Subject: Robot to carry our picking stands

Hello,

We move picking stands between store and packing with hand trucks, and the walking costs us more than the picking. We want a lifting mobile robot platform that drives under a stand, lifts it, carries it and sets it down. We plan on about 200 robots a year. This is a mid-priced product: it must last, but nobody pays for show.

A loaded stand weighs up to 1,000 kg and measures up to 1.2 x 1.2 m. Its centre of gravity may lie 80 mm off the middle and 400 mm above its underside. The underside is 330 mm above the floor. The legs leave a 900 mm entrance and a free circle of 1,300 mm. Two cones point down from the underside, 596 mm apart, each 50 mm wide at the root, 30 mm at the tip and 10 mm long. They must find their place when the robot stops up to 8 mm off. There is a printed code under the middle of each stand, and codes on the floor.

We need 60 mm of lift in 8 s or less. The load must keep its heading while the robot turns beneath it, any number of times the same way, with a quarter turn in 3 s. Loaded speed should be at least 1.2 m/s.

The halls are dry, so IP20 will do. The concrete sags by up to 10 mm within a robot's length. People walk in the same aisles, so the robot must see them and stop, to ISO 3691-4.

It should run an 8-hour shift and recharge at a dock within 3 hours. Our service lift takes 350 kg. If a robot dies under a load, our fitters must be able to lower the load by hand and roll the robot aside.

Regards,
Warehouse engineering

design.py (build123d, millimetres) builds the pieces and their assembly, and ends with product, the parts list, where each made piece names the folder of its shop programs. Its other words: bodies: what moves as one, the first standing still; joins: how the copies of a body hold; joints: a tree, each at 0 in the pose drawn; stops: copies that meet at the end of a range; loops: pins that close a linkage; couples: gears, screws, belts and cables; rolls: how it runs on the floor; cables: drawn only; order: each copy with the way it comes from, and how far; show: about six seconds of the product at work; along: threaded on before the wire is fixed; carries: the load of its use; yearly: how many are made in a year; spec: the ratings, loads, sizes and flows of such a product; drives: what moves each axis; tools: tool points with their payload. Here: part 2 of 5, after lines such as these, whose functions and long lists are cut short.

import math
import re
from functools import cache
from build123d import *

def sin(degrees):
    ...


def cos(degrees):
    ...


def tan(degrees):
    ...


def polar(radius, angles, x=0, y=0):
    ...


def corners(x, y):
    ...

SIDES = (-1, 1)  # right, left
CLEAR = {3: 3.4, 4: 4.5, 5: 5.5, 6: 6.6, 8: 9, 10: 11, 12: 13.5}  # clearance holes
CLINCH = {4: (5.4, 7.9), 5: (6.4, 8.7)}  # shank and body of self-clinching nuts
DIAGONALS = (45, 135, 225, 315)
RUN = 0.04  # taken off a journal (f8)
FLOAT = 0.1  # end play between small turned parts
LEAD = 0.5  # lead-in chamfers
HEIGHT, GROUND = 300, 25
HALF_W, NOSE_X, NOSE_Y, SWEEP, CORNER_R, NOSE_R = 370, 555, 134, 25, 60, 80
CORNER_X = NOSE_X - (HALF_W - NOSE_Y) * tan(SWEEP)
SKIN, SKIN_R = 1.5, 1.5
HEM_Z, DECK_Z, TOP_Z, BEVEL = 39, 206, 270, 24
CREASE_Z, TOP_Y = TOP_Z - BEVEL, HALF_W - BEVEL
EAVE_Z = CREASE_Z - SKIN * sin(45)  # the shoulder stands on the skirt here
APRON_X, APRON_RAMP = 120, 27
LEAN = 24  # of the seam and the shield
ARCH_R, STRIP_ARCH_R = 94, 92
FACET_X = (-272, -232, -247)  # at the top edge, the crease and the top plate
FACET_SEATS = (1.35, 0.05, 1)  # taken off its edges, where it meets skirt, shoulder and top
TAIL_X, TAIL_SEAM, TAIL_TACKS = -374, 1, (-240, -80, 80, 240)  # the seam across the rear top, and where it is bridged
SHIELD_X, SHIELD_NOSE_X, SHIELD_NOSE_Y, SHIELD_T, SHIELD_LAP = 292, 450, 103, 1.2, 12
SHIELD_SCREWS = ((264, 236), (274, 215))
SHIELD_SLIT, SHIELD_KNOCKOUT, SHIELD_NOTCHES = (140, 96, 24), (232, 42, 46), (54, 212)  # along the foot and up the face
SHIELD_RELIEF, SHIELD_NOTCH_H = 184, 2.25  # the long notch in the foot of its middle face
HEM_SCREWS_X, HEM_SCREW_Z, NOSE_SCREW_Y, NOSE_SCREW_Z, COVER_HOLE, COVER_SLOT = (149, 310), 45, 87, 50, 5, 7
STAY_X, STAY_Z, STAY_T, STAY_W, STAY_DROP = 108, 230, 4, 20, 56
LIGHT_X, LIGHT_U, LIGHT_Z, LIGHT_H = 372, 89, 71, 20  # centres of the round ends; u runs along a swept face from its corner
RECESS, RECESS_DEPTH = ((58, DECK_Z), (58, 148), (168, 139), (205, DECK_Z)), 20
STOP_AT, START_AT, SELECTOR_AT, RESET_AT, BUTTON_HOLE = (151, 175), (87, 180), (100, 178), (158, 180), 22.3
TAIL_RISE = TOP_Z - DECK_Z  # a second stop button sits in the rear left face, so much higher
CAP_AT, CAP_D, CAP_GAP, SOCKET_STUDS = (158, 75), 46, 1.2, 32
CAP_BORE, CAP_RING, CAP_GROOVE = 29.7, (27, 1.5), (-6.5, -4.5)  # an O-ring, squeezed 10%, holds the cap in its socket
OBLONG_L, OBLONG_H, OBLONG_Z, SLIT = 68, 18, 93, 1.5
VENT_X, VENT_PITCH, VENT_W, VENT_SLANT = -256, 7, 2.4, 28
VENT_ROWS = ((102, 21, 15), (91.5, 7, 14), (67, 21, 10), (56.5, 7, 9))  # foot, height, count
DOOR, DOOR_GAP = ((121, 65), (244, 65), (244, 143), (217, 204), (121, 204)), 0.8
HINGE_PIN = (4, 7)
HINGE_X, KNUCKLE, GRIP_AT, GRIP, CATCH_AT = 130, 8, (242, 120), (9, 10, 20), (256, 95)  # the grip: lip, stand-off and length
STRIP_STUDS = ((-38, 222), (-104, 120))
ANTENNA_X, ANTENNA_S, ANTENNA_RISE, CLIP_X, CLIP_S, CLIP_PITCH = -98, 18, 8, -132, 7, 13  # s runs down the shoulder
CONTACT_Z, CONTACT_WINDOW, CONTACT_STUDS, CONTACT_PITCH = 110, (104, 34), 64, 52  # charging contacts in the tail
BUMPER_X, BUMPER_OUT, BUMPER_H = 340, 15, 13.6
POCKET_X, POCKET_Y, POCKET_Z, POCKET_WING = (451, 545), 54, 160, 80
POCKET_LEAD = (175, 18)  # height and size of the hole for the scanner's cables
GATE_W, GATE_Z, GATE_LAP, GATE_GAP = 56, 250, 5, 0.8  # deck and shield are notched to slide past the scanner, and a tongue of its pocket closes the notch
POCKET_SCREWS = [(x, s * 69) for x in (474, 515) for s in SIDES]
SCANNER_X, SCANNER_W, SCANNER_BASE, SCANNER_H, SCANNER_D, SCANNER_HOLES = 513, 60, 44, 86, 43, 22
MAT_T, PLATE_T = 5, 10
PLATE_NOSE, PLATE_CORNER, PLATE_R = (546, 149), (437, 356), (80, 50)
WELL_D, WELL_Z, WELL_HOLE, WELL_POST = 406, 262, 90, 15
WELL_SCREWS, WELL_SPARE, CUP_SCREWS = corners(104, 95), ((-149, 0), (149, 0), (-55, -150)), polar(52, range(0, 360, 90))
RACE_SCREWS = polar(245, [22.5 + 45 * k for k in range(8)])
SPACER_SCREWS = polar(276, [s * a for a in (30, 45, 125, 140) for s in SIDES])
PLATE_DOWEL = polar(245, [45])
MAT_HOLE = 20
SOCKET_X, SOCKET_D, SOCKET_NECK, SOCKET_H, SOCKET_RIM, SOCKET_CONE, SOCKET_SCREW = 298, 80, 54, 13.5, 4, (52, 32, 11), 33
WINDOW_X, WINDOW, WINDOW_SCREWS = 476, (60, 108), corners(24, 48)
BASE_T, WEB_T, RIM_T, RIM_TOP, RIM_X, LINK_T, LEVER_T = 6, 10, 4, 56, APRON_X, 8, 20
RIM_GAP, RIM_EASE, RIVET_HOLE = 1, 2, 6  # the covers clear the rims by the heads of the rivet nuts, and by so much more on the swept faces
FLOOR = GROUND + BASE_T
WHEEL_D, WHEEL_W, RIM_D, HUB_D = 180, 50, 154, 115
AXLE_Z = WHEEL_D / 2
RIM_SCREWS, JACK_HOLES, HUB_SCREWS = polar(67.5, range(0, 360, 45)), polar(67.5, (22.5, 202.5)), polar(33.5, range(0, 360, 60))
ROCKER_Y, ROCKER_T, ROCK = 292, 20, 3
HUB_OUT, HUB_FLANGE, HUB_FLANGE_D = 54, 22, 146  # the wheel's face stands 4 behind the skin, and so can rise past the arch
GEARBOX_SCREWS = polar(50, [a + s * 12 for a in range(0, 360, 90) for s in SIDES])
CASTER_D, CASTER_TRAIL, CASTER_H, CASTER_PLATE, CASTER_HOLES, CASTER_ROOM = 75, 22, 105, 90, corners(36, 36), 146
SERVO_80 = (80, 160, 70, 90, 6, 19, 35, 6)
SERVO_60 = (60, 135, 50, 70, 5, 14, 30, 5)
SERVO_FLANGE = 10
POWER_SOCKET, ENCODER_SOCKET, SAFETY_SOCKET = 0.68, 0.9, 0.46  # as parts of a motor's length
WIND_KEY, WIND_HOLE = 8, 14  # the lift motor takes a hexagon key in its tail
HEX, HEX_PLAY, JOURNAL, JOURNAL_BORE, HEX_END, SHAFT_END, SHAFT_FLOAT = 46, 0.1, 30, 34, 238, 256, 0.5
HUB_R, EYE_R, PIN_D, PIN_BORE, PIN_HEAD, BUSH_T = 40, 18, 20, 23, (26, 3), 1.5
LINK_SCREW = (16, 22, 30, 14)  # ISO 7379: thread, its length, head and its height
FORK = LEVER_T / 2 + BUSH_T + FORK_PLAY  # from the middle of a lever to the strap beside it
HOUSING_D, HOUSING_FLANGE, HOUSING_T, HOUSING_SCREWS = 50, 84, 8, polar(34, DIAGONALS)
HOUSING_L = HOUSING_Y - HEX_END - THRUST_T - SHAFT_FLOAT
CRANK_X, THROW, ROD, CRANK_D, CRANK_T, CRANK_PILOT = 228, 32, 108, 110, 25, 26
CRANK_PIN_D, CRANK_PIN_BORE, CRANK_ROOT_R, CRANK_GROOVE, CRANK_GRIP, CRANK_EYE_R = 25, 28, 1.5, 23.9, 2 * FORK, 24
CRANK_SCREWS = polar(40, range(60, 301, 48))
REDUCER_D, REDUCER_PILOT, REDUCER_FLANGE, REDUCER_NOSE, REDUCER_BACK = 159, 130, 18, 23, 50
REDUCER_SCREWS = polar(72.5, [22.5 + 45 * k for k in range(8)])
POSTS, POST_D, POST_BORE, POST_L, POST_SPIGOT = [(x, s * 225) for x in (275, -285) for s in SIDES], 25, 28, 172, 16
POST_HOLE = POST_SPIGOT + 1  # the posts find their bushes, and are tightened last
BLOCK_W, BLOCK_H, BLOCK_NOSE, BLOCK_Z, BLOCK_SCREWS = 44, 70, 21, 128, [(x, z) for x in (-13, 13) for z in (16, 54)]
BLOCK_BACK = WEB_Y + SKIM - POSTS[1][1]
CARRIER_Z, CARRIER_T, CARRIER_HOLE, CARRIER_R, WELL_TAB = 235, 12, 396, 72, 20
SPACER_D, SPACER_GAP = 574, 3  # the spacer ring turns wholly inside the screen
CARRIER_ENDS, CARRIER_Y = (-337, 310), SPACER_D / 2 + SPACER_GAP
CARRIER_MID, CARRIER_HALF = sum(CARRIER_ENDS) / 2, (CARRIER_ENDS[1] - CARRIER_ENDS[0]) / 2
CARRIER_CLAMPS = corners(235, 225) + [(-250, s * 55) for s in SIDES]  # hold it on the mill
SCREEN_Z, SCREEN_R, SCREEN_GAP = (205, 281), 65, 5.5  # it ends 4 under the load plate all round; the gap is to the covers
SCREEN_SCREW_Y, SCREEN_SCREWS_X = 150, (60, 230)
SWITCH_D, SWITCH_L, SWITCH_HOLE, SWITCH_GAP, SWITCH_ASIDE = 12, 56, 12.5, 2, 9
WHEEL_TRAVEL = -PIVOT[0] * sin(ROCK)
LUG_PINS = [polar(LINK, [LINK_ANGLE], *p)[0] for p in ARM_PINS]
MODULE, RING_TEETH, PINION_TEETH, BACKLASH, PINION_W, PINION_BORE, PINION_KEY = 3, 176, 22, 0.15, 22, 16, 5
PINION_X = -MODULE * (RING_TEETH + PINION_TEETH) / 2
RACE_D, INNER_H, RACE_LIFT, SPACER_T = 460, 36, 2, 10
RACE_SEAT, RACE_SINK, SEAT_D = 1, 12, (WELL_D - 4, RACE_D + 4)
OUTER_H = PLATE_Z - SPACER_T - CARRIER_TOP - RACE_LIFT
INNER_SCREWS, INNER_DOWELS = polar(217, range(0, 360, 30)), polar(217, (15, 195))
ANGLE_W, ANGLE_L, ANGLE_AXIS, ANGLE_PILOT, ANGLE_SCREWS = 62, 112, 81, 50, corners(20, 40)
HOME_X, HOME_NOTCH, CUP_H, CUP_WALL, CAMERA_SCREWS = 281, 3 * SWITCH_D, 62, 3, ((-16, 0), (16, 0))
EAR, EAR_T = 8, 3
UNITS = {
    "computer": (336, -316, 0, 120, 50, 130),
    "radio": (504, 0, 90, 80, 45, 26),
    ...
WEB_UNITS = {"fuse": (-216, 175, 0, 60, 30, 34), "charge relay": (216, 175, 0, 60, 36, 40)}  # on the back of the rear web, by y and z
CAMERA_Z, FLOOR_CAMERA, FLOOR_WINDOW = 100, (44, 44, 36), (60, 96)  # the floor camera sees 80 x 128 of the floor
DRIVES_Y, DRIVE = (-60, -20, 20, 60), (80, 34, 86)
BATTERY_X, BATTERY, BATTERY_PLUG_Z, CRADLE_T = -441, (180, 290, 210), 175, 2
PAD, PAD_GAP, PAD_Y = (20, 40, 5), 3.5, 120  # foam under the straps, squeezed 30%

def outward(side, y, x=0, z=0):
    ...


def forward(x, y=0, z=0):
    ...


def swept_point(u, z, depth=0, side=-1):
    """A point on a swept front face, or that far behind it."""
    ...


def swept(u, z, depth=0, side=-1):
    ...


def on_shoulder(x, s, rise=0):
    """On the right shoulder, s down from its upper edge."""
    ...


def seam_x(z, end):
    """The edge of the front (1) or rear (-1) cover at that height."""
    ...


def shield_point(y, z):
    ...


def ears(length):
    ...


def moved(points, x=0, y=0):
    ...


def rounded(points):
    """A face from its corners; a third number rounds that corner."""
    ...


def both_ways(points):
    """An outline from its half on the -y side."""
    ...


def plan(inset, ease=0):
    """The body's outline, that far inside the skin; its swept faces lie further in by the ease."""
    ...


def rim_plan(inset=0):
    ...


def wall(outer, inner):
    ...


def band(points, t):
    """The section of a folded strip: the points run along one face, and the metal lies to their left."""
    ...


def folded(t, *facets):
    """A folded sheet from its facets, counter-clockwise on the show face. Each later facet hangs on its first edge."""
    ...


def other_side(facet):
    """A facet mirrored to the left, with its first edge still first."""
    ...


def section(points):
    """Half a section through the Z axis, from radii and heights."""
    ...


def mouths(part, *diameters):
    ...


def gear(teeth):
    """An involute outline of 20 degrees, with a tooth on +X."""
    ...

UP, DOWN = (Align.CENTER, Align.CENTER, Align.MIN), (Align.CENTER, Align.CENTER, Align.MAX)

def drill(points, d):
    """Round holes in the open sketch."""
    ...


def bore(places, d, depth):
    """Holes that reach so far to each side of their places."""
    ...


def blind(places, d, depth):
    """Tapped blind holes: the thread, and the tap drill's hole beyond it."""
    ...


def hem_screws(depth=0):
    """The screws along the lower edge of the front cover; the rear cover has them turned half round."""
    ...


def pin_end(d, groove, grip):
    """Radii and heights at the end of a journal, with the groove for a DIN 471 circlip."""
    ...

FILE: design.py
def make_crank():
    """Disc and pin are one piece. The rod's 13.4 kN act 12 from the disc: 161 Nm, or 105 MPa at the root and about 210 in its fillet."""
    r, pilot, pin = CRANK_D / 2, CRANK_PILOT / 2, (CRANK_PIN_D - RUN) / 2
    with BuildPart() as crank:
        revolve(section([(pilot + LEAD, 0), (r - LEAD, 0), (r, LEAD), (r, CRANK_T), (pilot, CRANK_T), (pilot, LEAD)]), Axis.Z)
        stub = section([(0, 0), (pin, 0), *pin_end(CRANK_PIN_D, CRANK_GROOVE, CRANK_GRIP)])
        revolve(Pos(THROW, 0, CRANK_T) * stub, Axis((THROW, 0, 0), (0, 0, 1)))
        fillet(ShapeList(mouths(crank.part, 2 * pin)).sort_by(Axis.Z)[0], CRANK_ROOT_R)
        bore(CRANK_SCREWS, CLEAR[10], CRANK_T)
        bore([(x, y, CRANK_T) for x, y in CRANK_SCREWS], 18, 11)
    return crank.part


def make_shaft_housing():
    body, flange, seat = (HOUSING_D - 0.02) / 2, HOUSING_FLANGE / 2, JOURNAL_BORE / 2
    with BuildPart() as housing:
        revolve(section([(seat + 1, -HOUSING_L), (body - 1, -HOUSING_L), (body, 1 - HOUSING_L), (body, 0), (flange, 0), (flange, HOUSING_T - LEAD), (flange - LEAD, HOUSING_T), (seat, HOUSING_T), (seat, 1 - HOUSING_L)]), Axis.Z)
        bore(HOUSING_SCREWS, CLEAR[8], HOUSING_T)
    return housing.part


def make_guide_block():
    with BuildPart() as block:
        with BuildSketch():
            add(rounded([(-BLOCK_W / 2, BLOCK_BACK), (-BLOCK_W / 2, -BLOCK_NOSE), (BLOCK_W / 2, -BLOCK_NOSE), (BLOCK_W / 2, BLOCK_BACK)]))
            drill([(0, 0)], POST_BORE)
        extrude(amount=BLOCK_H)
        chamfer(mouths(block.part, POST_BORE), LEAD)
        blind([outward(1, BLOCK_BACK, x, z) for x, z in BLOCK_SCREWS], 8, 18)
    return block.part


def make_guide_post():
    r, spigot, top = (POST_D - RUN) / 2, POST_SPIGOT / 2, CARRIER_T - 1
    with BuildPart() as post:
        revolve(section([(0, -POST_L), (r - 1, -POST_L), (r, 1 - POST_L), (r, 0), (spigot, 0), (spigot, top - 1), (spigot - 1, top), (0, top)]), Axis.Z)
        blind([(0, 0, top)], 8, 19)
    return post.part


def carrier_outline(grow, radius):
    return Pos(CARRIER_MID, 0) * rounded([(x, y, radius + grow) for x, y in both_ways([(s * (CARRIER_HALF + grow), -CARRIER_Y - grow) for s in SIDES])])


SCREEN_HALVES = [Location(), Pos(2 * CARRIER_MID, 0) * Rot(0, 0, 180)]


def screen_screws(out=0):
    """Round the carrier's front half, at half its thickness: two in the end, then two in each side."""
    z = CARRIER_Z + CARRIER_T / 2
    return [forward(CARRIER_ENDS[1] + out, s * SCREEN_SCREW_Y, z) for s in SIDES] + [outward(s, CARRIER_Y + out, CARRIER_MID + x, z) for s in SIDES for x in SCREEN_SCREWS_X]


def make_lift_screen():
    """Two of them close the carrier, the gears and the spacer ring all round, from under the load plate to below the covers' top even at full lift."""
    low, high = SCREEN_Z
    with BuildPart() as screen:
        extrude(Pos(0, 0, low) * wall(carrier_outline(SKIN, SCREEN_R), carrier_outline(0, SCREEN_R)), high - low, dir=(0, 0, 1))
        split(bisect_by=Plane.YZ.offset(CARRIER_MID + 0.5))
        with BuildSketch(*map(Plane, screen_screws())):
            SlotOverall(COVER_SLOT, CLEAR[4])
        extrude(amount=2 * SKIN, both=True, mode=Mode.SUBTRACT)
    return screen.part


def make_carrier():
    """With the well floor unscrewed, its middle is the hatch to the drives, contactor and fuse block."""
    with BuildPart() as carrier:
        with BuildSketch():
            add(carrier_outline(0, CARRIER_R))
            drill([(0, 0)], CARRIER_HOLE)
            for x, y in WELL_SCREWS:
                with Locations((1.25 * x, 1.25 * y)):
                    SlotCenterToCenter(math.hypot(x, y) / 2, WELL_TAB, rotation=math.degrees(math.atan2(y, x)))
            with Locations(*corners(268, 135)):
                SlotOverall(100, 44, rotation=90, mode=Mode.SUBTRACT)
            drill(POSTS, POST_HOLE)
            drill(CARRIER_CLAMPS, CLEAR[10])
            drill(INNER_SCREWS, 8)
            drill(INNER_DOWELS, 10)
            drill(WELL_SCREWS, 3)
            drill([(PINION_X, 0)], ANGLE_PILOT)
            drill(moved(ANGLE_SCREWS, PINION_X), 6)
            drill([(HOME_X, 0)], SWITCH_HOLE)
        extrude(amount=CARRIER_T)
        with BuildSketch(Plane.XY.offset(CARRIER_T)):  # the slewing ring's seat, milled flat after welding
            Circle(SEAT_D[1] / 2)
            Circle(SEAT_D[0] / 2, mode=Mode.SUBTRACT)
        extrude(amount=-RACE_SEAT, mode=Mode.SUBTRACT)
        chamfer(mouths(carrier.part, ANGLE_PILOT), LEAD)
        blind([Pos(0, 0, -CARRIER_Z) * half * place for half in SCREEN_HALVES for place in screen_screws()], 4, 8)
    return carrier.part


def make_carrier_lug():
    rise = CARRIER_Z - LUG_PINS[0][1]
    with BuildPart() as lug:
        with BuildSketch():
            add(rounded([(-30, rise), (-17, -20, 16), (17, -20, 16), (30, rise)]))
            drill([(0, 0)], PIN_BORE)
        extrude(amount=LEVER_T)
        chamfer(mouths(lug.part, PIN_BORE), LEAD)
    return lug.part


# ---------------------------------------------------------------- turntable


def make_pinion():
    with BuildPart() as pinion:
        extrude(gear(PINION_TEETH), PINION_W, dir=(0, 0, 1))
        bore([(0, 0)], PINION_BORE, PINION_W)
        chamfer(mouths(pinion.part, PINION_BORE), LEAD)
        Box(PINION_BORE / 2 + 2.3, PINION_KEY, PINION_W, align=(Align.MIN, Align.CENTER, Align.MIN), mode=Mode.SUBTRACT)  # DIN 6885 keyway
    return pinion.part


def make_spacer_ring():
    with BuildPart() as ring:
        with BuildSketch():
            Circle(SPACER_D / 2)
            drill([(0, 0)], RACE_D + 2)
            drill(RACE_SCREWS, CLEAR[8])
            drill(SPACER_SCREWS, 8)
            drill(PLATE_DOWEL, 10)
            with Locations((SPACER_D / 2, 0)):
                SlotOverall(2 * (SPACER_D / 2 - HOME_X) + HOME_NOTCH, HOME_NOTCH, mode=Mode.SUBTRACT)  # the home switch finds this notch
        extrude(amount=SPACER_T)
    return ring.part


def plate_outline():
    nose, corner = (PLATE_NOSE[0], -PLATE_NOSE[1], PLATE_R[0]), (PLATE_CORNER[0], -PLATE_CORNER[1], PLATE_R[1])
    return rounded(both_ways([(-nose[0], *nose[1:]), (-corner[0], *corner[1:]), corner, nose]))


SOCKETS = [(s * SOCKET_X, 0) for s in SIDES]
SOCKET_SCREWS = [(x, s * SOCKET_SCREW) for x, _ in SOCKETS for s in SIDES]


def make_load_plate():
    with BuildPart() as plate:
        with BuildSketch():
            add(plate_outline())
            drill([(0, 0)], WELL_D)
            drill(SOCKETS, SOCKET_NECK)
            drill(SOCKET_SCREWS, 4)
            drill(moved(WINDOW_SCREWS, WINDOW_X), 3)
            drill(PLATE_DOWEL, 10)
        extrude(amount=PLATE_T)
        with Locations(*[(x, y, PLATE_T) for x, y in RACE_SCREWS]):
            CounterBoreHole(CLEAR[8] / 2, 7.5, 6)
        with Locations(*[(x, y, PLATE_T) for x, y in SPACER_SCREWS]):
            CounterSinkHole(CLEAR[8] / 2, 9, counter_sink_angle=90)
    return plate.part


def make_mat():
    with BuildPart() as mat:
        with BuildSketch():
            add(plate_outline())
            drill([(0, 0)], WELL_D)
            drill(SOCKETS, SOCKET_D + 1)
            drill(RACE_SCREWS + SPACER_SCREWS, MAT_HOLE)
            drill(PLATE_DOWEL, 10.5)
            with Locations((WINDOW_X, 0)):
                RectangleRounded(*WINDOW, 2, mode=Mode.SUBTRACT)
        extrude(amount=MAT_T)
    return mat.part


def make_locating_socket():
    neck, rim, foot, (mouth, floor, depth) = (SOCKET_NECK - 0.2) / 2, SOCKET_D / 2, SOCKET_RIM - SOCKET_H, SOCKET_CONE
    with BuildPart() as socket:
        revolve(section([(0, foot), (neck - LEAD, foot), (neck, foot + LEAD), (neck, 0), (rim, 0), (rim, SOCKET_RIM - LEAD), (rim - LEAD, SOCKET_RIM), (mouth / 2, SOCKET_RIM), (floor / 2, SOCKET_RIM - depth), (0, SOCKET_RIM - depth)]), Axis.Z)
        with Locations(*[(0, s * SOCKET_SCREW, SOCKET_RIM) for s in SIDES]):
            CounterSinkHole(CLEAR[4] / 2, 4.5, counter_sink_angle=90)
    return socket.part


def make_name_plate():
    with BuildPart() as plate:
        with BuildSketch():
            RectangleRounded(WINDOW[0] - 1, WINDOW[1] - 1, 2)
            drill(WINDOW_SCREWS, CLEAR[3])
        extrude(amount=SHIELD_T)
    return plate.part


def make_well_floor():
    with BuildPart() as floor:
        with BuildSketch():
            Circle(WELL_D / 2 - 0.75)
            drill([(0, 0)], WELL_HOLE)
            drill([*WELL_SCREWS, *WELL_SPARE, *CUP_SCREWS], CLEAR[3])
        extrude(amount=SKIN)
    return floor.part


def make_camera_cup():
    inner, outer = WELL_HOLE / 2, WELL_HOLE / 2 + CUP_WALL
    with BuildPart() as cup:
        revolve(section([(7, -CUP_H), (outer - 1, -CUP_H), (outer, 1 - CUP_H), (outer, -CUP_WALL), (58, -CUP_WALL), (58, 0), (inner + LEAD, 0), (inner, -LEAD), (inner, CUP_WALL - CUP_H), (7, CUP_WALL - CUP_H)]), Axis.Z)
        bore(CUP_SCREWS, CLEAR[3], CUP_WALL)
        bore([(x, y, -CUP_H) for x, y in CAMERA_SCREWS], CLEAR[3], CUP_WALL)
    return cup.part


# ---------------------------------------------------------------- covers


def arch(radius=ARCH_R, travel=0):
    with BuildSketch() as outline:
        with Locations((0, AXLE_Z)):
            SlotCenterToCenter(2 * travel, 2 * radius, rotation=90) if travel else Circle(radius)
    return outline.sketch


def light_window(height, short=0):
    """The room of the light strip in the front right corner, from 10 outside the skin to at least 10 inside it."""
    start, end = (LIGHT_X + short, -HALF_W), LIGHT_U - short
    with BuildPart() as window:
        with BuildSketch(Plane.XY.offset(LIGHT_Z)):
            add(rounded([(start[0], -HALF_W - 10), (CORNER_X + 10, -HALF_W - 10), swept_point(end, 0, -10)[:2], swept_point(end, 0, 10)[:2], (start[0], -HALF_W + 30)]))
        extrude(amount=height / 2, both=True)
        with Locations(outward(-1, HALF_W, start[0], LIGHT_Z), swept(end, LIGHT_Z)):
            Cylinder(height / 2, 20)
    return window.part


def skirt(profile):
    """A skirt for the front, up to the given upper edge, with the wheel arches, lights and hem screws."""
    wheel_arch = arch()
    hem = [(0, GROUND), (APRON_X, GROUND), (APRON_X + APRON_RAMP, HEM_Z), (NOSE_X + 5, HEM_Z)]
    light = light_window(LIGHT_H)
    with BuildPart() as part:
        extrude(wall(plan(0), plan(SKIN)), TOP_Z, dir=(0, 0, 1))
        with BuildSketch(Plane.XZ):
            add(rounded(hem + profile))
            add(wheel_arch, mode=Mode.SUBTRACT)
        extrude(amount=HALF_W + 5, both=True, mode=Mode.INTERSECT)
        add([light, light.mirror(Plane.XZ)], mode=Mode.SUBTRACT)
        with BuildSketch(*map(Plane, hem_screws()[:4])):
            SlotOverall(COVER_SLOT, COVER_HOLE)
        extrude(amount=2 * SKIN, both=True, mode=Mode.SUBTRACT)
        bore(hem_screws()[4:], COVER_HOLE, 2 * SKIN)
    return part.part


def recess(side, rise=0):
    return Face(Wire.make_polygon([swept_point(u, z + rise, 0, side) for u, z in RECESS]))


def recess_notch(side):
    return rounded([swept_point(u, 0, depth, side)[:2] for u, depth in ((RECESS[0][0], -5), (RECESS[0][0], RECESS_DEPTH), (RECESS[3][0], RECESS_DEPTH), (RECESS[3][0], -5))])


def door_outline(shrink):
    with BuildSketch() as outline:
        add(rounded([(x, z, 3) for x, z in DOOR]))
        if shrink:
            offset(amount=-shrink)
    return outline.sketch


def make_front_skirt():
    top = DECK_Z - SKIN
    with BuildPart() as part:
        add(skirt([(NOSE_X + 5, top), (shield_point(HALF_W, top)[0], top), (shield_point(HALF_W, EAVE_Z)[0], EAVE_Z), (seam_x(EAVE_Z, 1), EAVE_Z), (seam_x(170, 1), 170)]))
        extrude(Plane.XZ.offset(HALF_W) * door_outline(0), 2 * SKIN, both=True, mode=Mode.SUBTRACT)
        bore([outward(s, HALF_W, *p) for s in SIDES for p in SHIELD_SCREWS], COVER_HOLE, 2 * SKIN)
        with BuildSketch(*[Plane(outward(s, HALF_W, STAY_X, STAY_Z)) for s in SIDES]):
            SlotOverall(COVER_SLOT, COVER_HOLE)
        extrude(amount=2 * SKIN, both=True, mode=Mode.SUBTRACT)
        bore([swept(*CAP_AT)], CAP_D + 2 * CAP_GAP, 2 * SKIN)
        for s in SIDES:
            extrude(recess(s), 2 * SKIN, both=True, mode=Mode.SUBTRACT)
        with BuildSketch(Plane(forward(NOSE_X, 0, OBLONG_Z))):  # knock-out for a depth camera, on two bridges
            SlotOverall(OBLONG_L + SLIT, OBLONG_H + SLIT)
            SlotOverall(OBLONG_L - SLIT, OBLONG_H - SLIT, mode=Mode.SUBTRACT)
            Rectangle(2 * OBLONG_L, 2, mode=Mode.SUBTRACT)
        extrude(amount=2 * SKIN, both=True, mode=Mode.SUBTRACT)
    return part.part


def make_rear_skirt():
    """Drawn like the front skirt, and fitted turned half round."""
    top, (a, b, _) = TOP_Z - SKIN, FACET_X
    ramp = lambda z: (-b + (b - a) * (z - CREASE_Z) / BEVEL, z)
    slots = [(VENT_X + k * VENT_PITCH, z, high) for z, high, count in VENT_ROWS for k in range(count)] + [(VENT_X, 81, 7)]
    with BuildPart() as part:
        add(skirt([(NOSE_X + 5, top), ramp(top), ramp(CREASE_Z + 0.8), (ramp(CREASE_Z + 0.8)[0], EAVE_Z), (-seam_x(EAVE_Z, -1), EAVE_Z), (-seam_x(170, -1), 170), (0, 170)]))
        with BuildSketch(Plane.XZ.offset(-HALF_W)):
            for x, z, high in slots:
                with Locations((-x - high / 2 * tan(VENT_SLANT), z + high / 2)):
                    SlotOverall(high / cos(VENT_SLANT), VENT_W, rotation=90 + VENT_SLANT)
        extrude(amount=2 * SKIN, both=True, mode=Mode.SUBTRACT)
        with BuildSketch(Plane(forward(NOSE_X, 0, CONTACT_Z))):
            RectangleRounded(*CONTACT_WINDOW, 4)
        extrude(amount=2 * SKIN, both=True, mode=Mode.SUBTRACT)
        extrude(recess(-1, TAIL_RISE), 2 * SKIN, both=True, mode=Mode.SUBTRACT)
    return part.part


def carrier_opening():
    return Pos(0, 0, TOP_Z) * carrier_outline(SKIN + SCREEN_GAP, SCREEN_R)


def make_front_top():
    back, front = seam_x(TOP_Z, 1), shield_point(TOP_Y, TOP_Z - SKIN)[0]
    nose = shield_point(SHIELD_NOSE_Y, TOP_Z - SKIN)[0]
    flat = both_ways([(back, -TOP_Y, TOP_Z), (front, -TOP_Y, TOP_Z), (nose, -SHIELD_NOSE_Y, TOP_Z)])
    shoulder = [flat[1], flat[0], (seam_x(CREASE_Z, 1), -HALF_W, CREASE_Z), shield_point(-HALF_W, CREASE_Z)]
    with BuildPart() as top:
        add(folded(SKIN, flat, shoulder, other_side(shoulder)))
        extrude(carrier_opening(), 2 * SKIN, both=True, mode=Mode.SUBTRACT)
        slit = Plane(on_shoulder(-15, 18))
        with BuildSketch(slit, Plane((slit.origin.X, -slit.origin.Y, slit.origin.Z), x_dir=(1, 0, 0), z_dir=(0, -1, -1))):
            SlotOverall(20, 3.5, rotation=105)
        extrude(amount=2 * SKIN, both=True, mode=Mode.SUBTRACT)
    return top.part


def make_rear_top():
    (a, b, c), front = FACET_X, seam_x(TOP_Z, -1)
    relief = [(c - 2, -TOP_Y - 2 * BEVEL / (c - a)), (c - 2, 3 - TOP_Y), (c, 3 - TOP_Y)]
    flat = both_ways([(x, y, TOP_Z) for x, y in ((TAIL_X, -HALF_W), (a, -HALF_W), *relief, (c, -TOP_Y), (front, -TOP_Y))])
    shoulder = [flat[6], flat[5], (b, -HALF_W, CREASE_Z), (seam_x(CREASE_Z, -1), -HALF_W, CREASE_Z)]
    with BuildPart() as top:
        add(folded(SKIN, flat, shoulder, other_side(shoulder)))
        extrude(carrier_opening(), 2 * SKIN, both=True, mode=Mode.SUBTRACT)
        bore([on_shoulder(ANTENNA_X, ANTENNA_S)], 6.5, 2 * SKIN)
        bore([on_shoulder(CLIP_X + s * CLIP_PITCH / 2, CLIP_S) for s in SIDES], CLEAR[3], 2 * SKIN)
    return top.part


def make_tail_top():
    """Drawn like the deck, and fitted turned half round."""
    with BuildPart() as top:
        with BuildSketch():
            add(plan(0))
            split(bisect_by=Plane.YZ.offset(TAIL_SEAM - TAIL_X))
            with Locations(*[(TAIL_SEAM - TAIL_X, y) for y in TAIL_TACKS]):
                Rectangle(2 * TAIL_SEAM, 20)
            add(recess_notch(-1), mode=Mode.SUBTRACT)
        extrude(amount=SKIN)
    return top.part


def facet_plane(side):
    a, b, c = (Vector(x, side * y, z) for x, y, z in zip(FACET_X, (HALF_W, HALF_W, TOP_Y), (TOP_Z, CREASE_Z, TOP_Z)))
    normal = (b - a).cross(c - a).normalized()
    return Plane(a - normal * (SKIN if normal.Z > 0 else 0), x_dir=b - a, z_dir=normal), (a, b, c)


def make_facet():
    plane, points = facet_plane(-1)
    spots = [Vector(*tuple(plane.to_local_coords(p))[:2]) for p in points]
    with BuildPart() as facet:
        with BuildSketch():
            add(rounded([(p.X, p.Y) for p in spots]))
            for a, b, seat in zip(spots, spots[1:] + spots[:1], FACET_SEATS):
                with Locations(Pos(a) * Rot(0, 0, math.degrees(math.atan2(b.Y - a.Y, b.X - a.X)))):
                    Rectangle(8 * BEVEL, 2 * seat, mode=Mode.SUBTRACT)
        extrude(amount=SKIN)
    return facet.part


def make_deck():
    start = shield_point(HALF_W, DECK_Z - SKIN)[0] + 0.3
    with BuildPart() as deck:
        with BuildSketch():
            add(plan(0))
            add(rounded(both_ways([(NOSE_X + 5, -HALF_W - 5), (start, -HALF_W - 5), (start, 20 - HALF_W), (SHIELD_NOSE_X - SHIELD_LAP, -SHIELD_NOSE_Y)])), mode=Mode.INTERSECT)
            add([recess_notch(s) for s in SIDES], mode=Mode.SUBTRACT)
            with Locations((sum(POCKET_X) / 2, 0)):
                RectangleRounded(POCKET_X[1] - POCKET_X[0], 2 * POCKET_Y, 4, mode=Mode.SUBTRACT)
            with Locations((POCKET_X[0], 0)):
                Rectangle(4 * SHIELD_LAP, GATE_W + 4 * GATE_LAP, mode=Mode.SUBTRACT)
            drill(POCKET_SCREWS, CLEAR[5])
        extrude(amount=SKIN)
    return deck.part


def shield_face():
    """The shield's right face, with x along its foot."""
    a, b = Vector(shield_point(-HALF_W, DECK_Z)), Vector(shield_point(-SHIELD_NOSE_Y, DECK_Z))
    return Plane(a, x_dir=b - a, z_dir=(b - a).cross(Vector(-sin(LEAN), 0, cos(LEAN))))


def make_shield():
    low, high, y, nose, eave = DECK_Z + 0.55, TOP_Z - SKIN - 0.1, SKIN - HALF_W, -SHIELD_NOSE_Y, EAVE_Z - 0.6
    middle = [shield_point(*p) for p in ((nose, high), (nose, low), (-nose, low), (-nose, high))]
    wing = [shield_point(*p) for p in ((nose, low), (nose, high), (y + high - eave, high), (y, eave), (y, low))]
    tab = [wing[4], wing[3], (wing[3][0] - 24, y, eave), (wing[4][0] - 30, y, low)]
    (slit_u, slit_l, slit_v), (knock_u, knock_v, knock_d) = SHIELD_SLIT, SHIELD_KNOCKOUT
    with BuildPart() as shield:
        add(folded(SHIELD_T, middle, wing, other_side(wing), tab, other_side(tab)))
        with BuildSketch(shield_face()):
            with Locations((knock_u, knock_v)):  # a round knock-out, on two bridges
                Circle(knock_d / 2)
                Circle(knock_d / 2 - SLIT, mode=Mode.SUBTRACT)
                Rectangle(knock_d + 2, 2, mode=Mode.SUBTRACT)
            with Locations((slit_u, slit_v)):
                SlotOverall(slit_l, 2.5)
            with Locations(*[(u, 0) for u in SHIELD_NOTCHES]):
                Rectangle(30, 2 * SHIELD_NOTCH_H)
        with BuildSketch(Plane(shield_point(0, DECK_Z), x_dir=(0, 1, 0), z_dir=(cos(LEAN), 0, sin(LEAN)))):
            Rectangle(SHIELD_RELIEF, 2 * SHIELD_NOTCH_H)
            RectangleRounded(GATE_W, 2 * (GATE_Z - DECK_Z) / cos(LEAN), 3)
        extrude(amount=2 * SHIELD_T, both=True, mode=Mode.SUBTRACT)
        bore([outward(s, HALF_W - SKIN, *p) for s in SIDES for p in SHIELD_SCREWS], CLINCH[4][0], 2 * SHIELD_T)
    return shield.part


def make_right_control_tray():
    return control_tray(-1, (STOP_AT, START_AT))


def make_left_control_tray():
    return control_tray(1, (SELECTOR_AT, RESET_AT))


def make_rear_control_tray():
    return control_tray(-1, (STOP_AT,))


def control_tray(side, buttons):
    top = DECK_Z - SKIN
    a, b, c, d = (Vector(p) for p in RECESS)
    rim = [a - Vector(0, SKIN), b, c, c + (d - c) * ((top - c.Y) / (DECK_Z - c.Y))]
    spot = lambda p, depth: swept_point(p.X, p.Y, depth)
    facets = [[spot(p, RECESS_DEPTH) for p in rim]]
    for p, q in zip(rim, rim[1:]):
        p, q = p + (q - p).normalized() * 0.4, q - (q - p).normalized() * 0.4
        facets.append([spot(q, RECESS_DEPTH), spot(p, RECESS_DEPTH), spot(p, SKIN), spot(q, SKIN)])
    with BuildPart() as tray:
        add(folded(SKIN, *(facets if side < 0 else map(other_side, facets))))
        bore([swept(*p, RECESS_DEPTH, side) for p in buttons], BUTTON_HOLE, 2 * SKIN)
    return tray.part


def make_scanner_pocket():
    (a, b), y, z, top = POCKET_X, POCKET_Y, POCKET_Z, DECK_Z - SKIN
    floor = [(a, -y, z), (b, -y, z), (b, y, z), (a, y, z)]
    flank = [(b, -y, z), (a + 0.4, -y, z), (a + 0.4, -y, top), (b, -y, top)]
    wing = [flank[3], flank[2], (a + 0.4, -POCKET_WING, top), (b - 12, -POCKET_WING, top)]
    behind, half, tip = (SHIELD_T + GATE_GAP) / cos(LEAN), GATE_W / 2 + GATE_LAP, GATE_Z + GATE_LAP
    knee, tip_x = DECK_Z - (a + behind - SHIELD_NOSE_X) / tan(LEAN), shield_point(0, tip)[0] - behind
    back = [(a, 0.4 - y, z), (a, y - 0.4, z), (a, y - 0.4, knee), (a, 0.4 - y, knee)]
    tongue = [(a, -half, knee), (a, half, knee), (tip_x, half, tip), (tip_x, -half, tip)]
    with BuildPart() as pocket:
        add(folded(SKIN, floor, flank, other_side(flank), wing, other_side(wing), back, tongue))
        bore([(x, y, top) for x, y in POCKET_SCREWS], CLINCH[5][0], 2 * SKIN)
        bore([(x, y, z) for x, y in moved(corners(SCANNER_HOLES, SCANNER_HOLES), SCANNER_X - 4)], CLEAR[4], 2 * SKIN)
        bore([forward(a, 0, POCKET_LEAD[0])], POCKET_LEAD[1], 2 * SKIN)
    return pocket.part


def seam_strip(side):
    y, crease, top, knee = SKIN - HALF_W, CREASE_Z - SKIN * tan(22.5), TOP_Z - SKIN, -TOP_Y + SKIN * tan(22.5)
    edges = lambda z: (seam_x(z, -1) - 22, seam_x(z, 1) + 17)
    (a, b), (c, d) = edges(crease), edges(top)
    foot = [(-48, 200), (-92, 168), (-114, 125), (-110, 75), (-96, 58), (-92, 43), (-40, 43), (edges(170)[1], 170)]
    flank = [(b, y, crease), (a, y, crease), *[(x, y, z) for x, z in foot]]
    shoulder = [flank[1], flank[0], (d, knee, top), (c, knee, top)]
    opening = -CARRIER_Y - SKIN - SCREEN_GAP
    facets = [flank, shoulder, [shoulder[3], shoulder[2], (d, opening, top), (c, opening, top)]]
    wheel_room = arch(STRIP_ARCH_R, round(WHEEL_TRAVEL))
    with BuildPart() as strip:
        add(folded(SKIN, *(facets if side < 0 else map(other_side, facets))))
        extrude(Plane.XZ * wheel_room, HALF_W, both=True, mode=Mode.SUBTRACT)
        bore([outward(side, -y, *p) for p in STRIP_STUDS], 6, 2 * SKIN)
    return strip.part


def make_right_seam_strip():
    return seam_strip(-1)


def make_left_seam_strip():
    return seam_strip(1)


def make_door():
    with BuildPart() as door:
        extrude(door_outline(DOOR_GAP), SKIN)
    return door.part


def make_hinge_pin_half():
    r, high = HINGE_PIN[0] / 2, HINGE_PIN[1]
    with BuildPart() as half:
        Box(KNUCKLE, KNUCKLE, KNUCKLE, align=DOWN)
        revolve(section([(0, 0), (r, 0), (r, high - LEAD), (r - LEAD, high), (0, high)]), Axis.Z)
    return half.part


def make_hinge_socket_half():
    with BuildPart() as half:
        Box(KNUCKLE, KNUCKLE, KNUCKLE, align=UP)
        bore([(0, 0)], HINGE_PIN[0] + 0.2, KNUCKLE)
    return half.part


def make_door_grip():
    """A folded tab; a fingertip hooks behind its lip."""
    lip, out, length = GRIP
    with BuildPart() as grip:
        extrude(band([(-lip, -out), (0, -out), (0, 0)], SKIN), length, dir=(0, 0, 1))
    return grip.part


def make_round_cap():
    """A fingernail gets through the gap round it, and under its bevelled rim."""
    r, plug, root, (a, b) = CAP_D / 2, CAP_BORE / 2 - 0.1, CAP_RING[0] / 2, CAP_GROOVE
    with BuildPart() as cap:
        revolve(section([(0, -9), (plug - 1, -9), (plug, -8), (plug, a), (root, a), (root, b), (plug, b), (plug, -SKIN), (r - 2, -SKIN), (r, -0.7), (r, -0.3), (r - 0.3, 0), (0, 0)]), Axis.Z)
    return cap.part


def curved_band(outer, inner, height, short=0):
    """What lies between two insets of the skin, within a light window of that height."""
    window = light_window(height, short)
    with BuildPart() as part:
        extrude(wall(plan(outer), plan(inner)), TOP_Z, dir=(0, 0, 1))
        add(window, mode=Mode.INTERSECT)
    return part.part


def make_diffuser():
    lens, flange = curved_band(-0.2, SKIN + 1, LIGHT_H - 0.5, 1.2), curved_band(SKIN + 0.1, SKIN + 3, LIGHT_H + 7)
    with BuildPart() as diffuser:
        add([lens, flange])
    return diffuser.part

# ---------------------------------------------------------------- bought parts

CAP_HEADS = {3: (5.5, 2.5), 4: (7, 3), 5: (8.5, 4), 6: (10, 5), 8: (13, 6), 10: (16, 8), 12: (18, 10), 16: (24, 14)}  # head, socket
BUTTON_HEADS = {3: (5.7, 1.65, 2), 4: (7.6, 2.2, 2.5), 5: (9.5, 2.75, 3)}


def hexagon(across, z0, z1, mode=Mode.ADD):
    face = rounded(polar(across / 2 / cos(30), range(0, 360, 60)))
    extrude(Pos(0, 0, z0) * face, z1 - z0, dir=(0, 0, 1), mode=mode)


def screw(d, length, head, top, socket, depth):
    with BuildPart() as part:
        revolve(section([(0, -length), (0.4 * d, -length), (d / 2, 0.1 * d - length), *head, (0, top)]), Axis.Z)
        hexagon(socket, top - depth, top, Mode.SUBTRACT)
    return part.part


@cache
def make_cap_screw(d, length):
    r, socket = CAP_HEADS[d][0] / 2, CAP_HEADS[d][1]
    return screw(d, length, [(d / 2, 0), (r, 0), (r, 0.9 * d), (r - 0.1 * d, d)], d, socket, 0.55 * d)


@cache
def make_button_screw(d, length):
    across, high, socket = BUTTON_HEADS[d]
    return screw(d, length, [(d / 2, 0), (across / 2, 0), (across / 2, 0.15 * high), (0.4 * across, 0.65 * high), (0.62 * socket, high)], high, socket, 0.6 * high)


@cache
def make_sunk_screw(d, length):
    return screw(d, length, [(d / 2, -0.62 * d), (1.12 * d, 0)], 0, 0.625 * d, 0.4 * d)


def make_link_pin():
    """A shoulder screw. Its nut seats on the shoulder, so that the straps are not clamped."""
    (d, length, head, high), r, grip = LINK_SCREW, (PIN_D - RUN) / 2, 2 * (FORK + LINK_T)
    return screw(d, length, [(d / 2, -4), (6.5, -3), (6.5, 0), (r - LEAD, 0), (r, LEAD), (r, grip), (head / 2, grip), (head / 2, grip + high - 1), (head / 2 - 1, grip + high)], grip + high, 10, 8)


def make_set_screw():
    return screw(8, 12, [(4, 0)], 0, 4, 4.5)


def ring(outer, inner, length):
    with BuildPart() as part:
        Cylinder(outer / 2, length, align=UP)
        bore([(0, 0)], inner, length)
    return part.part


def make_washer(d):
    return ring(*{6: (22, 6.6, 2), 8: (23, 8.4, 4), 12: (44, 13.5, 4), 16: (56, 17.5, 5)}[d])


def make_nut(d, across, high):
    with BuildPart() as nut:
        hexagon(across, 0, high)
        bore([(0, 0)], d, high)
    return nut.part


def make_flange_nut():
    with BuildPart() as nut:
        hexagon(7, 0, 4.6)
        revolve(section([(0, 0), (5, 0), (5, 0.8), (3.4, 1.5), (0, 1.5)]), Axis.Z)
        bore([(0, 0)], 4, 4.6)
    return nut.part


def make_clinch_nut(d):
    shank, body = CLINCH[d]
    with BuildPart() as nut:
        revolve(section([(d / 2, -0.9), (shank / 2, -0.9), (shank / 2, 0), (body / 2, 0), (body / 2, 2), (d / 2, 2)]), Axis.Z)
    return nut.part


def make_rivet_nut():
    """Drawn before it is set, when its neck folds up behind the rim. The cover seats on its head."""
    with BuildPart() as nut:
        revolve(section([(2, -13), (2.6, -13), (2.95, -12.5), (2.95, 0), (4.5, 0), (4.5, RIM_GAP), (2.35, RIM_GAP), (2.35, -7.5), (2, -7.5)]), Axis.Z)
    return nut.part


def make_weld_stud():
    with BuildPart() as stud:
        revolve(section([(0, 0), (2.75, 0), (2.75, 0.8), (2, 0.8), (2, 9.6), (1.6, 10), (0, 10)]), Axis.Z)
    return stud.part


def make_standoff(d, across, length):
    with BuildPart() as standoff:
        hexagon(across, 0, length)
        Cylinder(d / 2, 6, align=DOWN)
        bore([(0, 0, length)], d, 8)
    return standoff.part


def make_dowel(length):
    with BuildPart() as dowel:
        Cylinder(5, length, align=UP)
        chamfer(dowel.edges().filter_by(GeomType.CIRCLE), 1)
    return dowel.part


def make_spring_pin(length):
    with BuildPart() as roll:
        add(make_dowel(length))
        bore([(0, 0)], 6, length)
        Box(10, 0.8, length, align=(Align.MIN, Align.CENTER, Align.MIN), mode=Mode.SUBTRACT)
    return roll.part


def make_pad():
    with BuildPart() as pad:
        Box(*PAD, align=DOWN)
    return pad.part


def make_bush(inner, outer, length, flange, mouth=LEAD):
    t = (outer - inner) / 2
    with BuildPart() as bush:
        revolve(section([(inner / 2, t - length), (outer / 2 - 0.3, t - length), (outer / 2, t + 0.8 - length), (outer / 2, 0), (flange / 2, 0), (flange / 2, t), (inner / 2 + mouth, t), (inner / 2, t - mouth)]), Axis.Z)
    return bush.part


def make_circlip(groove, width):
    with BuildPart() as clip:
        with BuildSketch():
            with Locations((0, 0.2 * width)):
                Circle(groove / 2 + 0.8 * width)
            with Locations((0, -groove / 2 - 1)):
                Rectangle(11.6, 5)
            Circle(groove / 2, mode=Mode.SUBTRACT)
            Rectangle(3.6, groove, align=(Align.CENTER, Align.MAX), mode=Mode.SUBTRACT)
            drill([(s * 3.8, -groove / 2 - 1.4) for s in SIDES], 2)
        extrude(amount=1.2)
    return clip.part


def make_o_ring(inner, cord):
    with BuildPart() as seal:
        Torus((inner + cord) / 2, cord / 2)
    return seal.part


def make_grommet(hole, t):
    inner, groove, outer = hole / 2 - 2, hole / 2, hole / 2 + 2.5
    with BuildPart() as grommet:
        revolve(section([(inner, -t - 2, 0.4), (outer, -t - 2, 0.8), (outer, -t), (groove, -t), (groove, 0), (outer, 0), (outer, 2, 0.8), (inner, 2, 0.4)]), Axis.Z)
    return grommet.part


def make_servo_stator(size, sockets=(POWER_SOCKET, ENCODER_SOCKET)):
    """Flange, winding, brake and encoder cap, from the mounting face toward -Z."""
    square, length, spigot, circle, screw_d, shaft, _, _ = size
    holes = polar(circle / 2, DIAGONALS)
    with BuildPart() as motor:
        with BuildSketch():
            RectangleRounded(square, square, 4)
            drill(holes, CLEAR[screw_d])
        extrude(amount=-SERVO_FLANGE)
        for start, end, less in ((SERVO_FLANGE, 0.55 * length, 0), (0.55 * length, 0.82 * length, 2), (0.82 * length, length, 8)):
            with BuildSketch(Plane.XY.offset(-start)):
                Rectangle(square - less, square - less)
                with Locations(*[(1.12 * x, 1.12 * y) for x, y in holes]):
                    RectangleRounded(0.26 * square, 0.26 * square, 4, mode=Mode.SUBTRACT)
            extrude(amount=start - end)
        Cylinder(spigot / 2, 3, align=UP)
        with Locations(*[(0, square / 2 + 2, -part * length) for part in sockets]):
            Box(22, 18, 18)  # keyed sockets for power and brake, and for each encoder
        revolve(section([(0, 3), *[(r + 0.1, z) for r, z in rotor_outline(size, 0.1)], (0, -0.92 * length - 0.1)]), Axis.Z, mode=Mode.SUBTRACT)
    return motor.part


def rotor_outline(size, play=0):
    square, length, shaft = size[0], size[1], size[5] / 2
    steps = [(shaft, 3), (shaft, -18 + play), (0.26 * square, -18 + play), (0.26 * square, -0.5 * length - play), (shaft, -0.5 * length - play)]
    return steps + [(shaft, -0.66 * length + play), (0.34 * square, -0.66 * length + play), (0.34 * square, -0.7 * length - play), (shaft, -0.7 * length - play), (shaft, -0.92 * length - play)]


def make_servo_rotor(size):
    """Shaft with its key, magnets and brake disc."""
    length, shaft, reach, key = size[1], *size[5:]
    with BuildPart() as rotor:
        revolve(section([(0, reach), (shaft / 2 - LEAD, reach), (shaft / 2, reach - LEAD), *rotor_outline(size)[1:], (0, -0.92 * length)]), Axis.Z)
        with Locations((0, 0, 8)):
            Box(shaft / 2 + 0.4 * key, key, reach - 10, align=(Align.MIN, Align.CENTER, Align.MIN))
    return rotor.part


def make_lift_stator():
    with BuildPart() as motor:
        add(make_servo_stator(SERVO_80))
        bore([(0, 0, -SERVO_80[1])], WIND_HOLE, 0.1 * SERVO_80[1])
    return motor.part


def make_lift_rotor():
    tail = -0.92 * SERVO_80[1]
    with BuildPart() as rotor:
        add(make_servo_rotor(SERVO_80))
        hexagon(WIND_KEY, tail, tail + 10, Mode.SUBTRACT)
    return rotor.part


def gearbox_input(size, start, end):
    """The input shaft of a gearbox, bored and slotted for the motor whose face is at z = 0."""
    shaft, reach, key = size[5:]
    with BuildPart() as part:
        with Locations((0, 0, start)):
            Cylinder(shaft / 2 + 5.5, end - start, align=UP)
        Cylinder(shaft / 2, reach, align=UP, mode=Mode.SUBTRACT)
        Box(shaft / 2 + 0.4 * key + 0.3, key, reach, align=(Align.MIN, Align.CENTER, Align.MIN), mode=Mode.SUBTRACT)
    return part.part


def make_hub_spindle():
    with BuildPart() as spindle:
        revolve(section([(15.1, -8), (SERVO_80[2] / 2 - 1, -8), (SERVO_80[2] / 2, -7), (SERVO_80[2] / 2, 0), (58, 0), (58, 17), (40, 17), (40, 38), (15.1, 38)]), Axis.Z)
        bore(GEARBOX_SCREWS, 8, 14)
    return spindle.part


def make_hub_input():
    return gearbox_input(SERVO_80, ROCKER_T - 7, ROCKER_T + 37.5)


def make_hub_housing():
    hub, flange = (HUB_D - 0.03) / 2, HUB_FLANGE_D / 2
    with BuildPart() as housing:
        revolve(section([(58.1, 6), (flange, 6), (flange, HUB_FLANGE), (hub, HUB_FLANGE), (hub, HUB_OUT - 1), (hub - 1, HUB_OUT), (0, HUB_OUT), (0, 38.1), (40.1, 38.1), (40.1, 17.1), (58.1, 17.1)]), Axis.Z)
        bore([(x, y, HUB_FLANGE) for x, y in RIM_SCREWS], 6, 14)
        bore([(x, y, HUB_OUT) for x, y in HUB_SCREWS], 9.5, 5.3)
        bore([(x, y, HUB_OUT) for x, y in HUB_SCREWS], 5, 15)
    return housing.part


def make_reducer_case():
    """z = 0 is the flange's seat, and the output points to +Z."""
    pilot, flange = (REDUCER_PILOT - 0.12) / 2, REDUCER_D / 2
    with BuildPart() as case:
        revolve(section([(15.1, -REDUCER_BACK), (54, -REDUCER_BACK), (54, -38), (64, -38), (64, -REDUCER_FLANGE), (flange, -REDUCER_FLANGE), (flange, 0), (pilot, 0), (pilot, 16), (pilot - 1, 17), (55.1, 17), (55.1, -10.1), (15.1, -10.1)]), Axis.Z)
        bore([(0, 0, -REDUCER_BACK)], SERVO_80[2], 4)
        bore([(x, y, -REDUCER_BACK) for x, y in polar(SERVO_80[3] / 2, DIAGONALS)], SERVO_80[4], 14)
        bore(REDUCER_SCREWS, CLEAR[8], REDUCER_FLANGE)
    return case.part


def make_reducer_input():
    return gearbox_input(SERVO_80, 6, REDUCER_BACK - 10.5)


def make_reducer_output():
    pilot = (CRANK_PILOT - 0.02) / 2
    with BuildPart() as output:
        revolve(section([(0, -10), (55, -10), (55, REDUCER_NOSE), (pilot, REDUCER_NOSE), (pilot, REDUCER_NOSE + 5), (pilot - 1, REDUCER_NOSE + 6), (0, REDUCER_NOSE + 6)]), Axis.Z)
        bore([(x, y, REDUCER_NOSE) for x, y in CRANK_SCREWS], 10, 20)
    return output.part


ANGLE_FACE = outward(1, ANGLE_W / 2, 0, -ANGLE_AXIS) * Rot(0, 180, 0)  # where its motor sits


def make_angle_case():
    with BuildPart() as case:
        with BuildSketch():
            RectangleRounded(ANGLE_W, 96, 6)
            drill(ANGLE_SCREWS, CLEAR[6])
        extrude(amount=-8)
        Cylinder(ANGLE_W / 2 - 1, ANGLE_L - ANGLE_W, align=DOWN)
        with Locations((0, 0, -ANGLE_AXIS)):
            Box(ANGLE_W, ANGLE_W, ANGLE_W)
        Cylinder((ANGLE_PILOT - 0.03) / 2, 6, align=UP)
        bore([(0, 0)], 25.2, ANGLE_AXIS - 12.4)
        bore([ANGLE_FACE], SERVO_60[2], 4)
        bore([ANGLE_FACE], 25.2, 40)
        bore([ANGLE_FACE * Pos(*p) for p in polar(SERVO_60[3] / 2, DIAGONALS)], SERVO_60[4], 14)
    return case.part


def make_angle_input():
    return gearbox_input(SERVO_60, 5, 39.5)


PINION_END = CARRIER_T + RACE_LIFT + PINION_W + FLOAT  # the washer is clamped on the shaft, and holds the pinion captive


def make_angle_output():
    seat, r = CARRIER_T + RACE_LIFT, (PINION_BORE - 0.02) / 2
    top = PINION_END
    with BuildPart() as output:
        revolve(section([(0, 13 - ANGLE_AXIS), (12.5, 13 - ANGLE_AXIS), (12.5, seat), (r, seat), (r, top - LEAD), (r - LEAD, top), (0, top)]), Axis.Z)
        with Locations((4, 0, seat + 1)):
            Box(r - 2, PINION_KEY - 0.02, PINION_W - 2, align=(Align.MIN, Align.CENTER, Align.MIN))
        bore([(0, 0, top)], 6, 17)
    return output.part


RACEWAY = RACE_LIFT + OUTER_H / 2  # above the carrier


def make_inner_race():
    r = RACE_D / 2 - 0.05
    with BuildPart() as race:
        revolve(section([(WELL_D / 2, -RACE_SEAT), (r, -RACE_SEAT), (r, RACEWAY - 6), (r + 6, RACEWAY), (r, RACEWAY + 6), (r, INNER_H), (WELL_D / 2, INNER_H)]), Axis.Z)
        bore(INNER_SCREWS, CLEAR[8], INNER_H)
        bore([(x, y, INNER_H) for x, y in INNER_SCREWS], 14, RACE_SINK)
        bore(INNER_DOWELS, 10, 14)
    return race.part


def make_outer_race():
    r = RACE_D / 2 + 0.05
    with BuildPart() as race:
        extrude(Pos(0, 0, RACE_LIFT) * gear(RING_TEETH), PINION_W - 1, dir=(0, 0, 1))
        with Locations((0, 0, RACE_LIFT)):
            Cylinder(MODULE * RING_TEETH / 2 - 6, OUTER_H, align=UP)
        revolve(section([(0, 0), (r, 0), (r, RACEWAY - 6), (r + 6, RACEWAY), (r, RACEWAY + 6), (r, INNER_H), (0, INNER_H)]), Axis.Z, mode=Mode.SUBTRACT)
        bore([(x, y, RACE_LIFT + OUTER_H) for x, y in RACE_SCREWS], 8, 20)
        bore([(x, y, RACE_LIFT + OUTER_H) for x, y in PLATE_DOWEL], 10, 12)
    return race.part


def make_caster_plate():
    with BuildPart() as plate:
        with BuildSketch(Plane.XY.offset(CASTER_H)):
            RectangleRounded(CASTER_PLATE, CASTER_PLATE, 8)
            drill(CASTER_HOLES, CLEAR[8])
        extrude(amount=-8)
        revolve(section([(0, CASTER_H - 17), (20, CASTER_H - 17), (20, CASTER_H - 13), (15, CASTER_H - 13), (15, CASTER_H - 8), (0, CASTER_H - 8)]), Axis.Z)
    return plate.part


def make_caster_fork():
    top = CASTER_H - 8.1
    with BuildPart() as fork:
        with BuildSketch(Plane.XZ):
            add(rounded([(-32, top - 12), (-CASTER_TRAIL - 16, CASTER_D / 2 - 15, 14), (-CASTER_TRAIL + 10, CASTER_D / 2 - 15, 14), (28, top - 12)]))
            drill([(-CASTER_TRAIL, CASTER_D / 2)], 15.1)
        extrude(amount=6.9, both=True)
        revolve(section([(0, top - 14), (36, top - 14, 4), (36, top), (15.1, top), (15.1, top - 4.8), (20.1, top - 4.8), (20.1, top - 9), (0, top - 9)]), Axis.Z)
    return fork.part


def make_caster_wheels():
    r = CASTER_D / 2
    with BuildPart() as wheels:
        revolve(section(both_ways([(0, -27), (24, -27), (25, -29), (r, -29, 4), (r, -7, 3), (7.5, -7)])), Axis.Z)
    return wheels.part


def make_bumper():
    with BuildPart() as bumper:
        extrude(Pos(0, 0, GROUND) * plan(-BUMPER_OUT), BUMPER_H, dir=(0, 0, 1))
        fillet(bumper.edges().filter_by(Axis.Z, reverse=True), 6.5)
        extrude(rim_plan(), HEM_Z, dir=(0, 0, 1), mode=Mode.SUBTRACT)
        split(bisect_by=Plane.YZ.offset(BUMPER_X))
    return bumper.part


def make_led_strip():
    return curved_band(SKIN + 3.1, SKIN + 5, 10)


def scanner_window():
    """One of the four sunk panes round the scanner's head, each with a rounded lower lip."""
    low, high = SCANNER_BASE + 3, SCANNER_H - 9.75
    with BuildPart() as window:
        extrude(Plane.YZ * rounded([(-13, low, 9), (13, low, 9), (13, high), (-13, high)]), SCANNER_D, dir=(1, 0, 0))
        Cylinder(SCANNER_D / 2 - 1.5, SCANNER_H, align=UP, mode=Mode.SUBTRACT)
    return window.part


def make_scanner_base():
    window = scanner_window()
    with BuildPart() as base:
        with BuildSketch():
            RectangleRounded(SCANNER_W, SCANNER_W, 4)
        extrude(amount=SCANNER_BASE)
        chamfer(base.edges().group_by(Axis.Z)[-1], 1.5)
        bore([(x, y, SCANNER_BASE) for x, y in corners(24, 24)], 5, 1.5)
        bore(moved(corners(SCANNER_HOLES, SCANNER_HOLES), -4), 4, 8)
        r = SCANNER_D / 2
        revolve(section([(0, SCANNER_BASE), (r, SCANNER_BASE), (r, SCANNER_H - 10), (r - 0.5, SCANNER_H - 10), (r - 0.5, SCANNER_H - 9.5), (r, SCANNER_H - 9.5), (r, SCANNER_H, 1.5), (0, SCANNER_H)]), Axis.Z)
        add([Rot(0, 0, a) * window for a in range(0, 360, 90)], mode=Mode.SUBTRACT)
    return base.part


def make_code_camera():
    with BuildPart() as camera:
        with BuildSketch():
            RectangleRounded(46, 46, 5)
        extrude(amount=24)
        Cylinder(11, 32, align=UP)
        bore([(0, 0, 32)], 16, 2)
        bore(CAMERA_SCREWS, 3, 7)
    return camera.part


def unit(length, width, height, sockets=2, fins=0, rows=1):
    """A cased unit on two ears, with its keyed sockets on top."""
    with BuildPart() as case:
        with BuildSketch():
            RectangleRounded(length + 4 * EAR - 4, min(width, 30), 4)
            drill(ears(length), CLEAR[4])
        extrude(amount=EAR_T)
        with BuildSketch():
            RectangleRounded(length, width, 3)
        extrude(amount=height)
        with Locations((0, 0, height)):
            with GridLocations(length / sockets, width / rows, sockets, rows):
                Box(0.7 * length / sockets, 14, 5, align=UP)
        if fins:
            with Locations((0, width / 2, height / 2 + 4)):
                with GridLocations((length - 12) / fins, 0, fins, 1):
                    Box(4, 12, height - 8, mode=Mode.SUBTRACT)
    return case.part


def make_unit(name, *details):
    return unit(*(UNITS | WEB_UNITS)[name][3:], *details)


def make_floor_camera():
    with BuildPart() as camera:
        add(unit(*FLOOR_CAMERA, 1))
        bore([(0, 0)], 40, 6)
        Cylinder(9, 6, align=UP)
    return camera.part


def make_servo_drive():
    return unit(*DRIVE, 5, 8)


def make_battery():
    with BuildPart() as battery:
        Box(*BATTERY, align=UP)
        fillet(battery.edges(), 4)
        with Locations(*[(0, s * BATTERY[1] / 2, BATTERY_PLUG_Z - FLOOR - CRADLE_T) for s in SIDES]):
            Box(40, 12, 24, mode=Mode.SUBTRACT)  # keyed sockets: load on the right; charge and data on the left
        with Locations(*[(10, s * 100, BATTERY[2]) for s in SIDES]):
            Box(90, 26, 36, mode=Mode.SUBTRACT)  # grips
    return battery.part


def make_proximity_switch():
    with BuildPart() as switch:
        Cylinder(SWITCH_D / 2, SWITCH_L, align=DOWN)
        chamfer(switch.edges().filter_by(GeomType.CIRCLE), LEAD)
    return switch.part


def button_body(outline):
    with BuildPart() as body:
        revolve(section([(0, -13), (11, -13), (11, 0), *outline]), Axis.Z)
    return body.part


def make_button_body():
    return button_body([(15, 0), (15, 6), (14, 6), (14, 12, 1), (0, 12)])
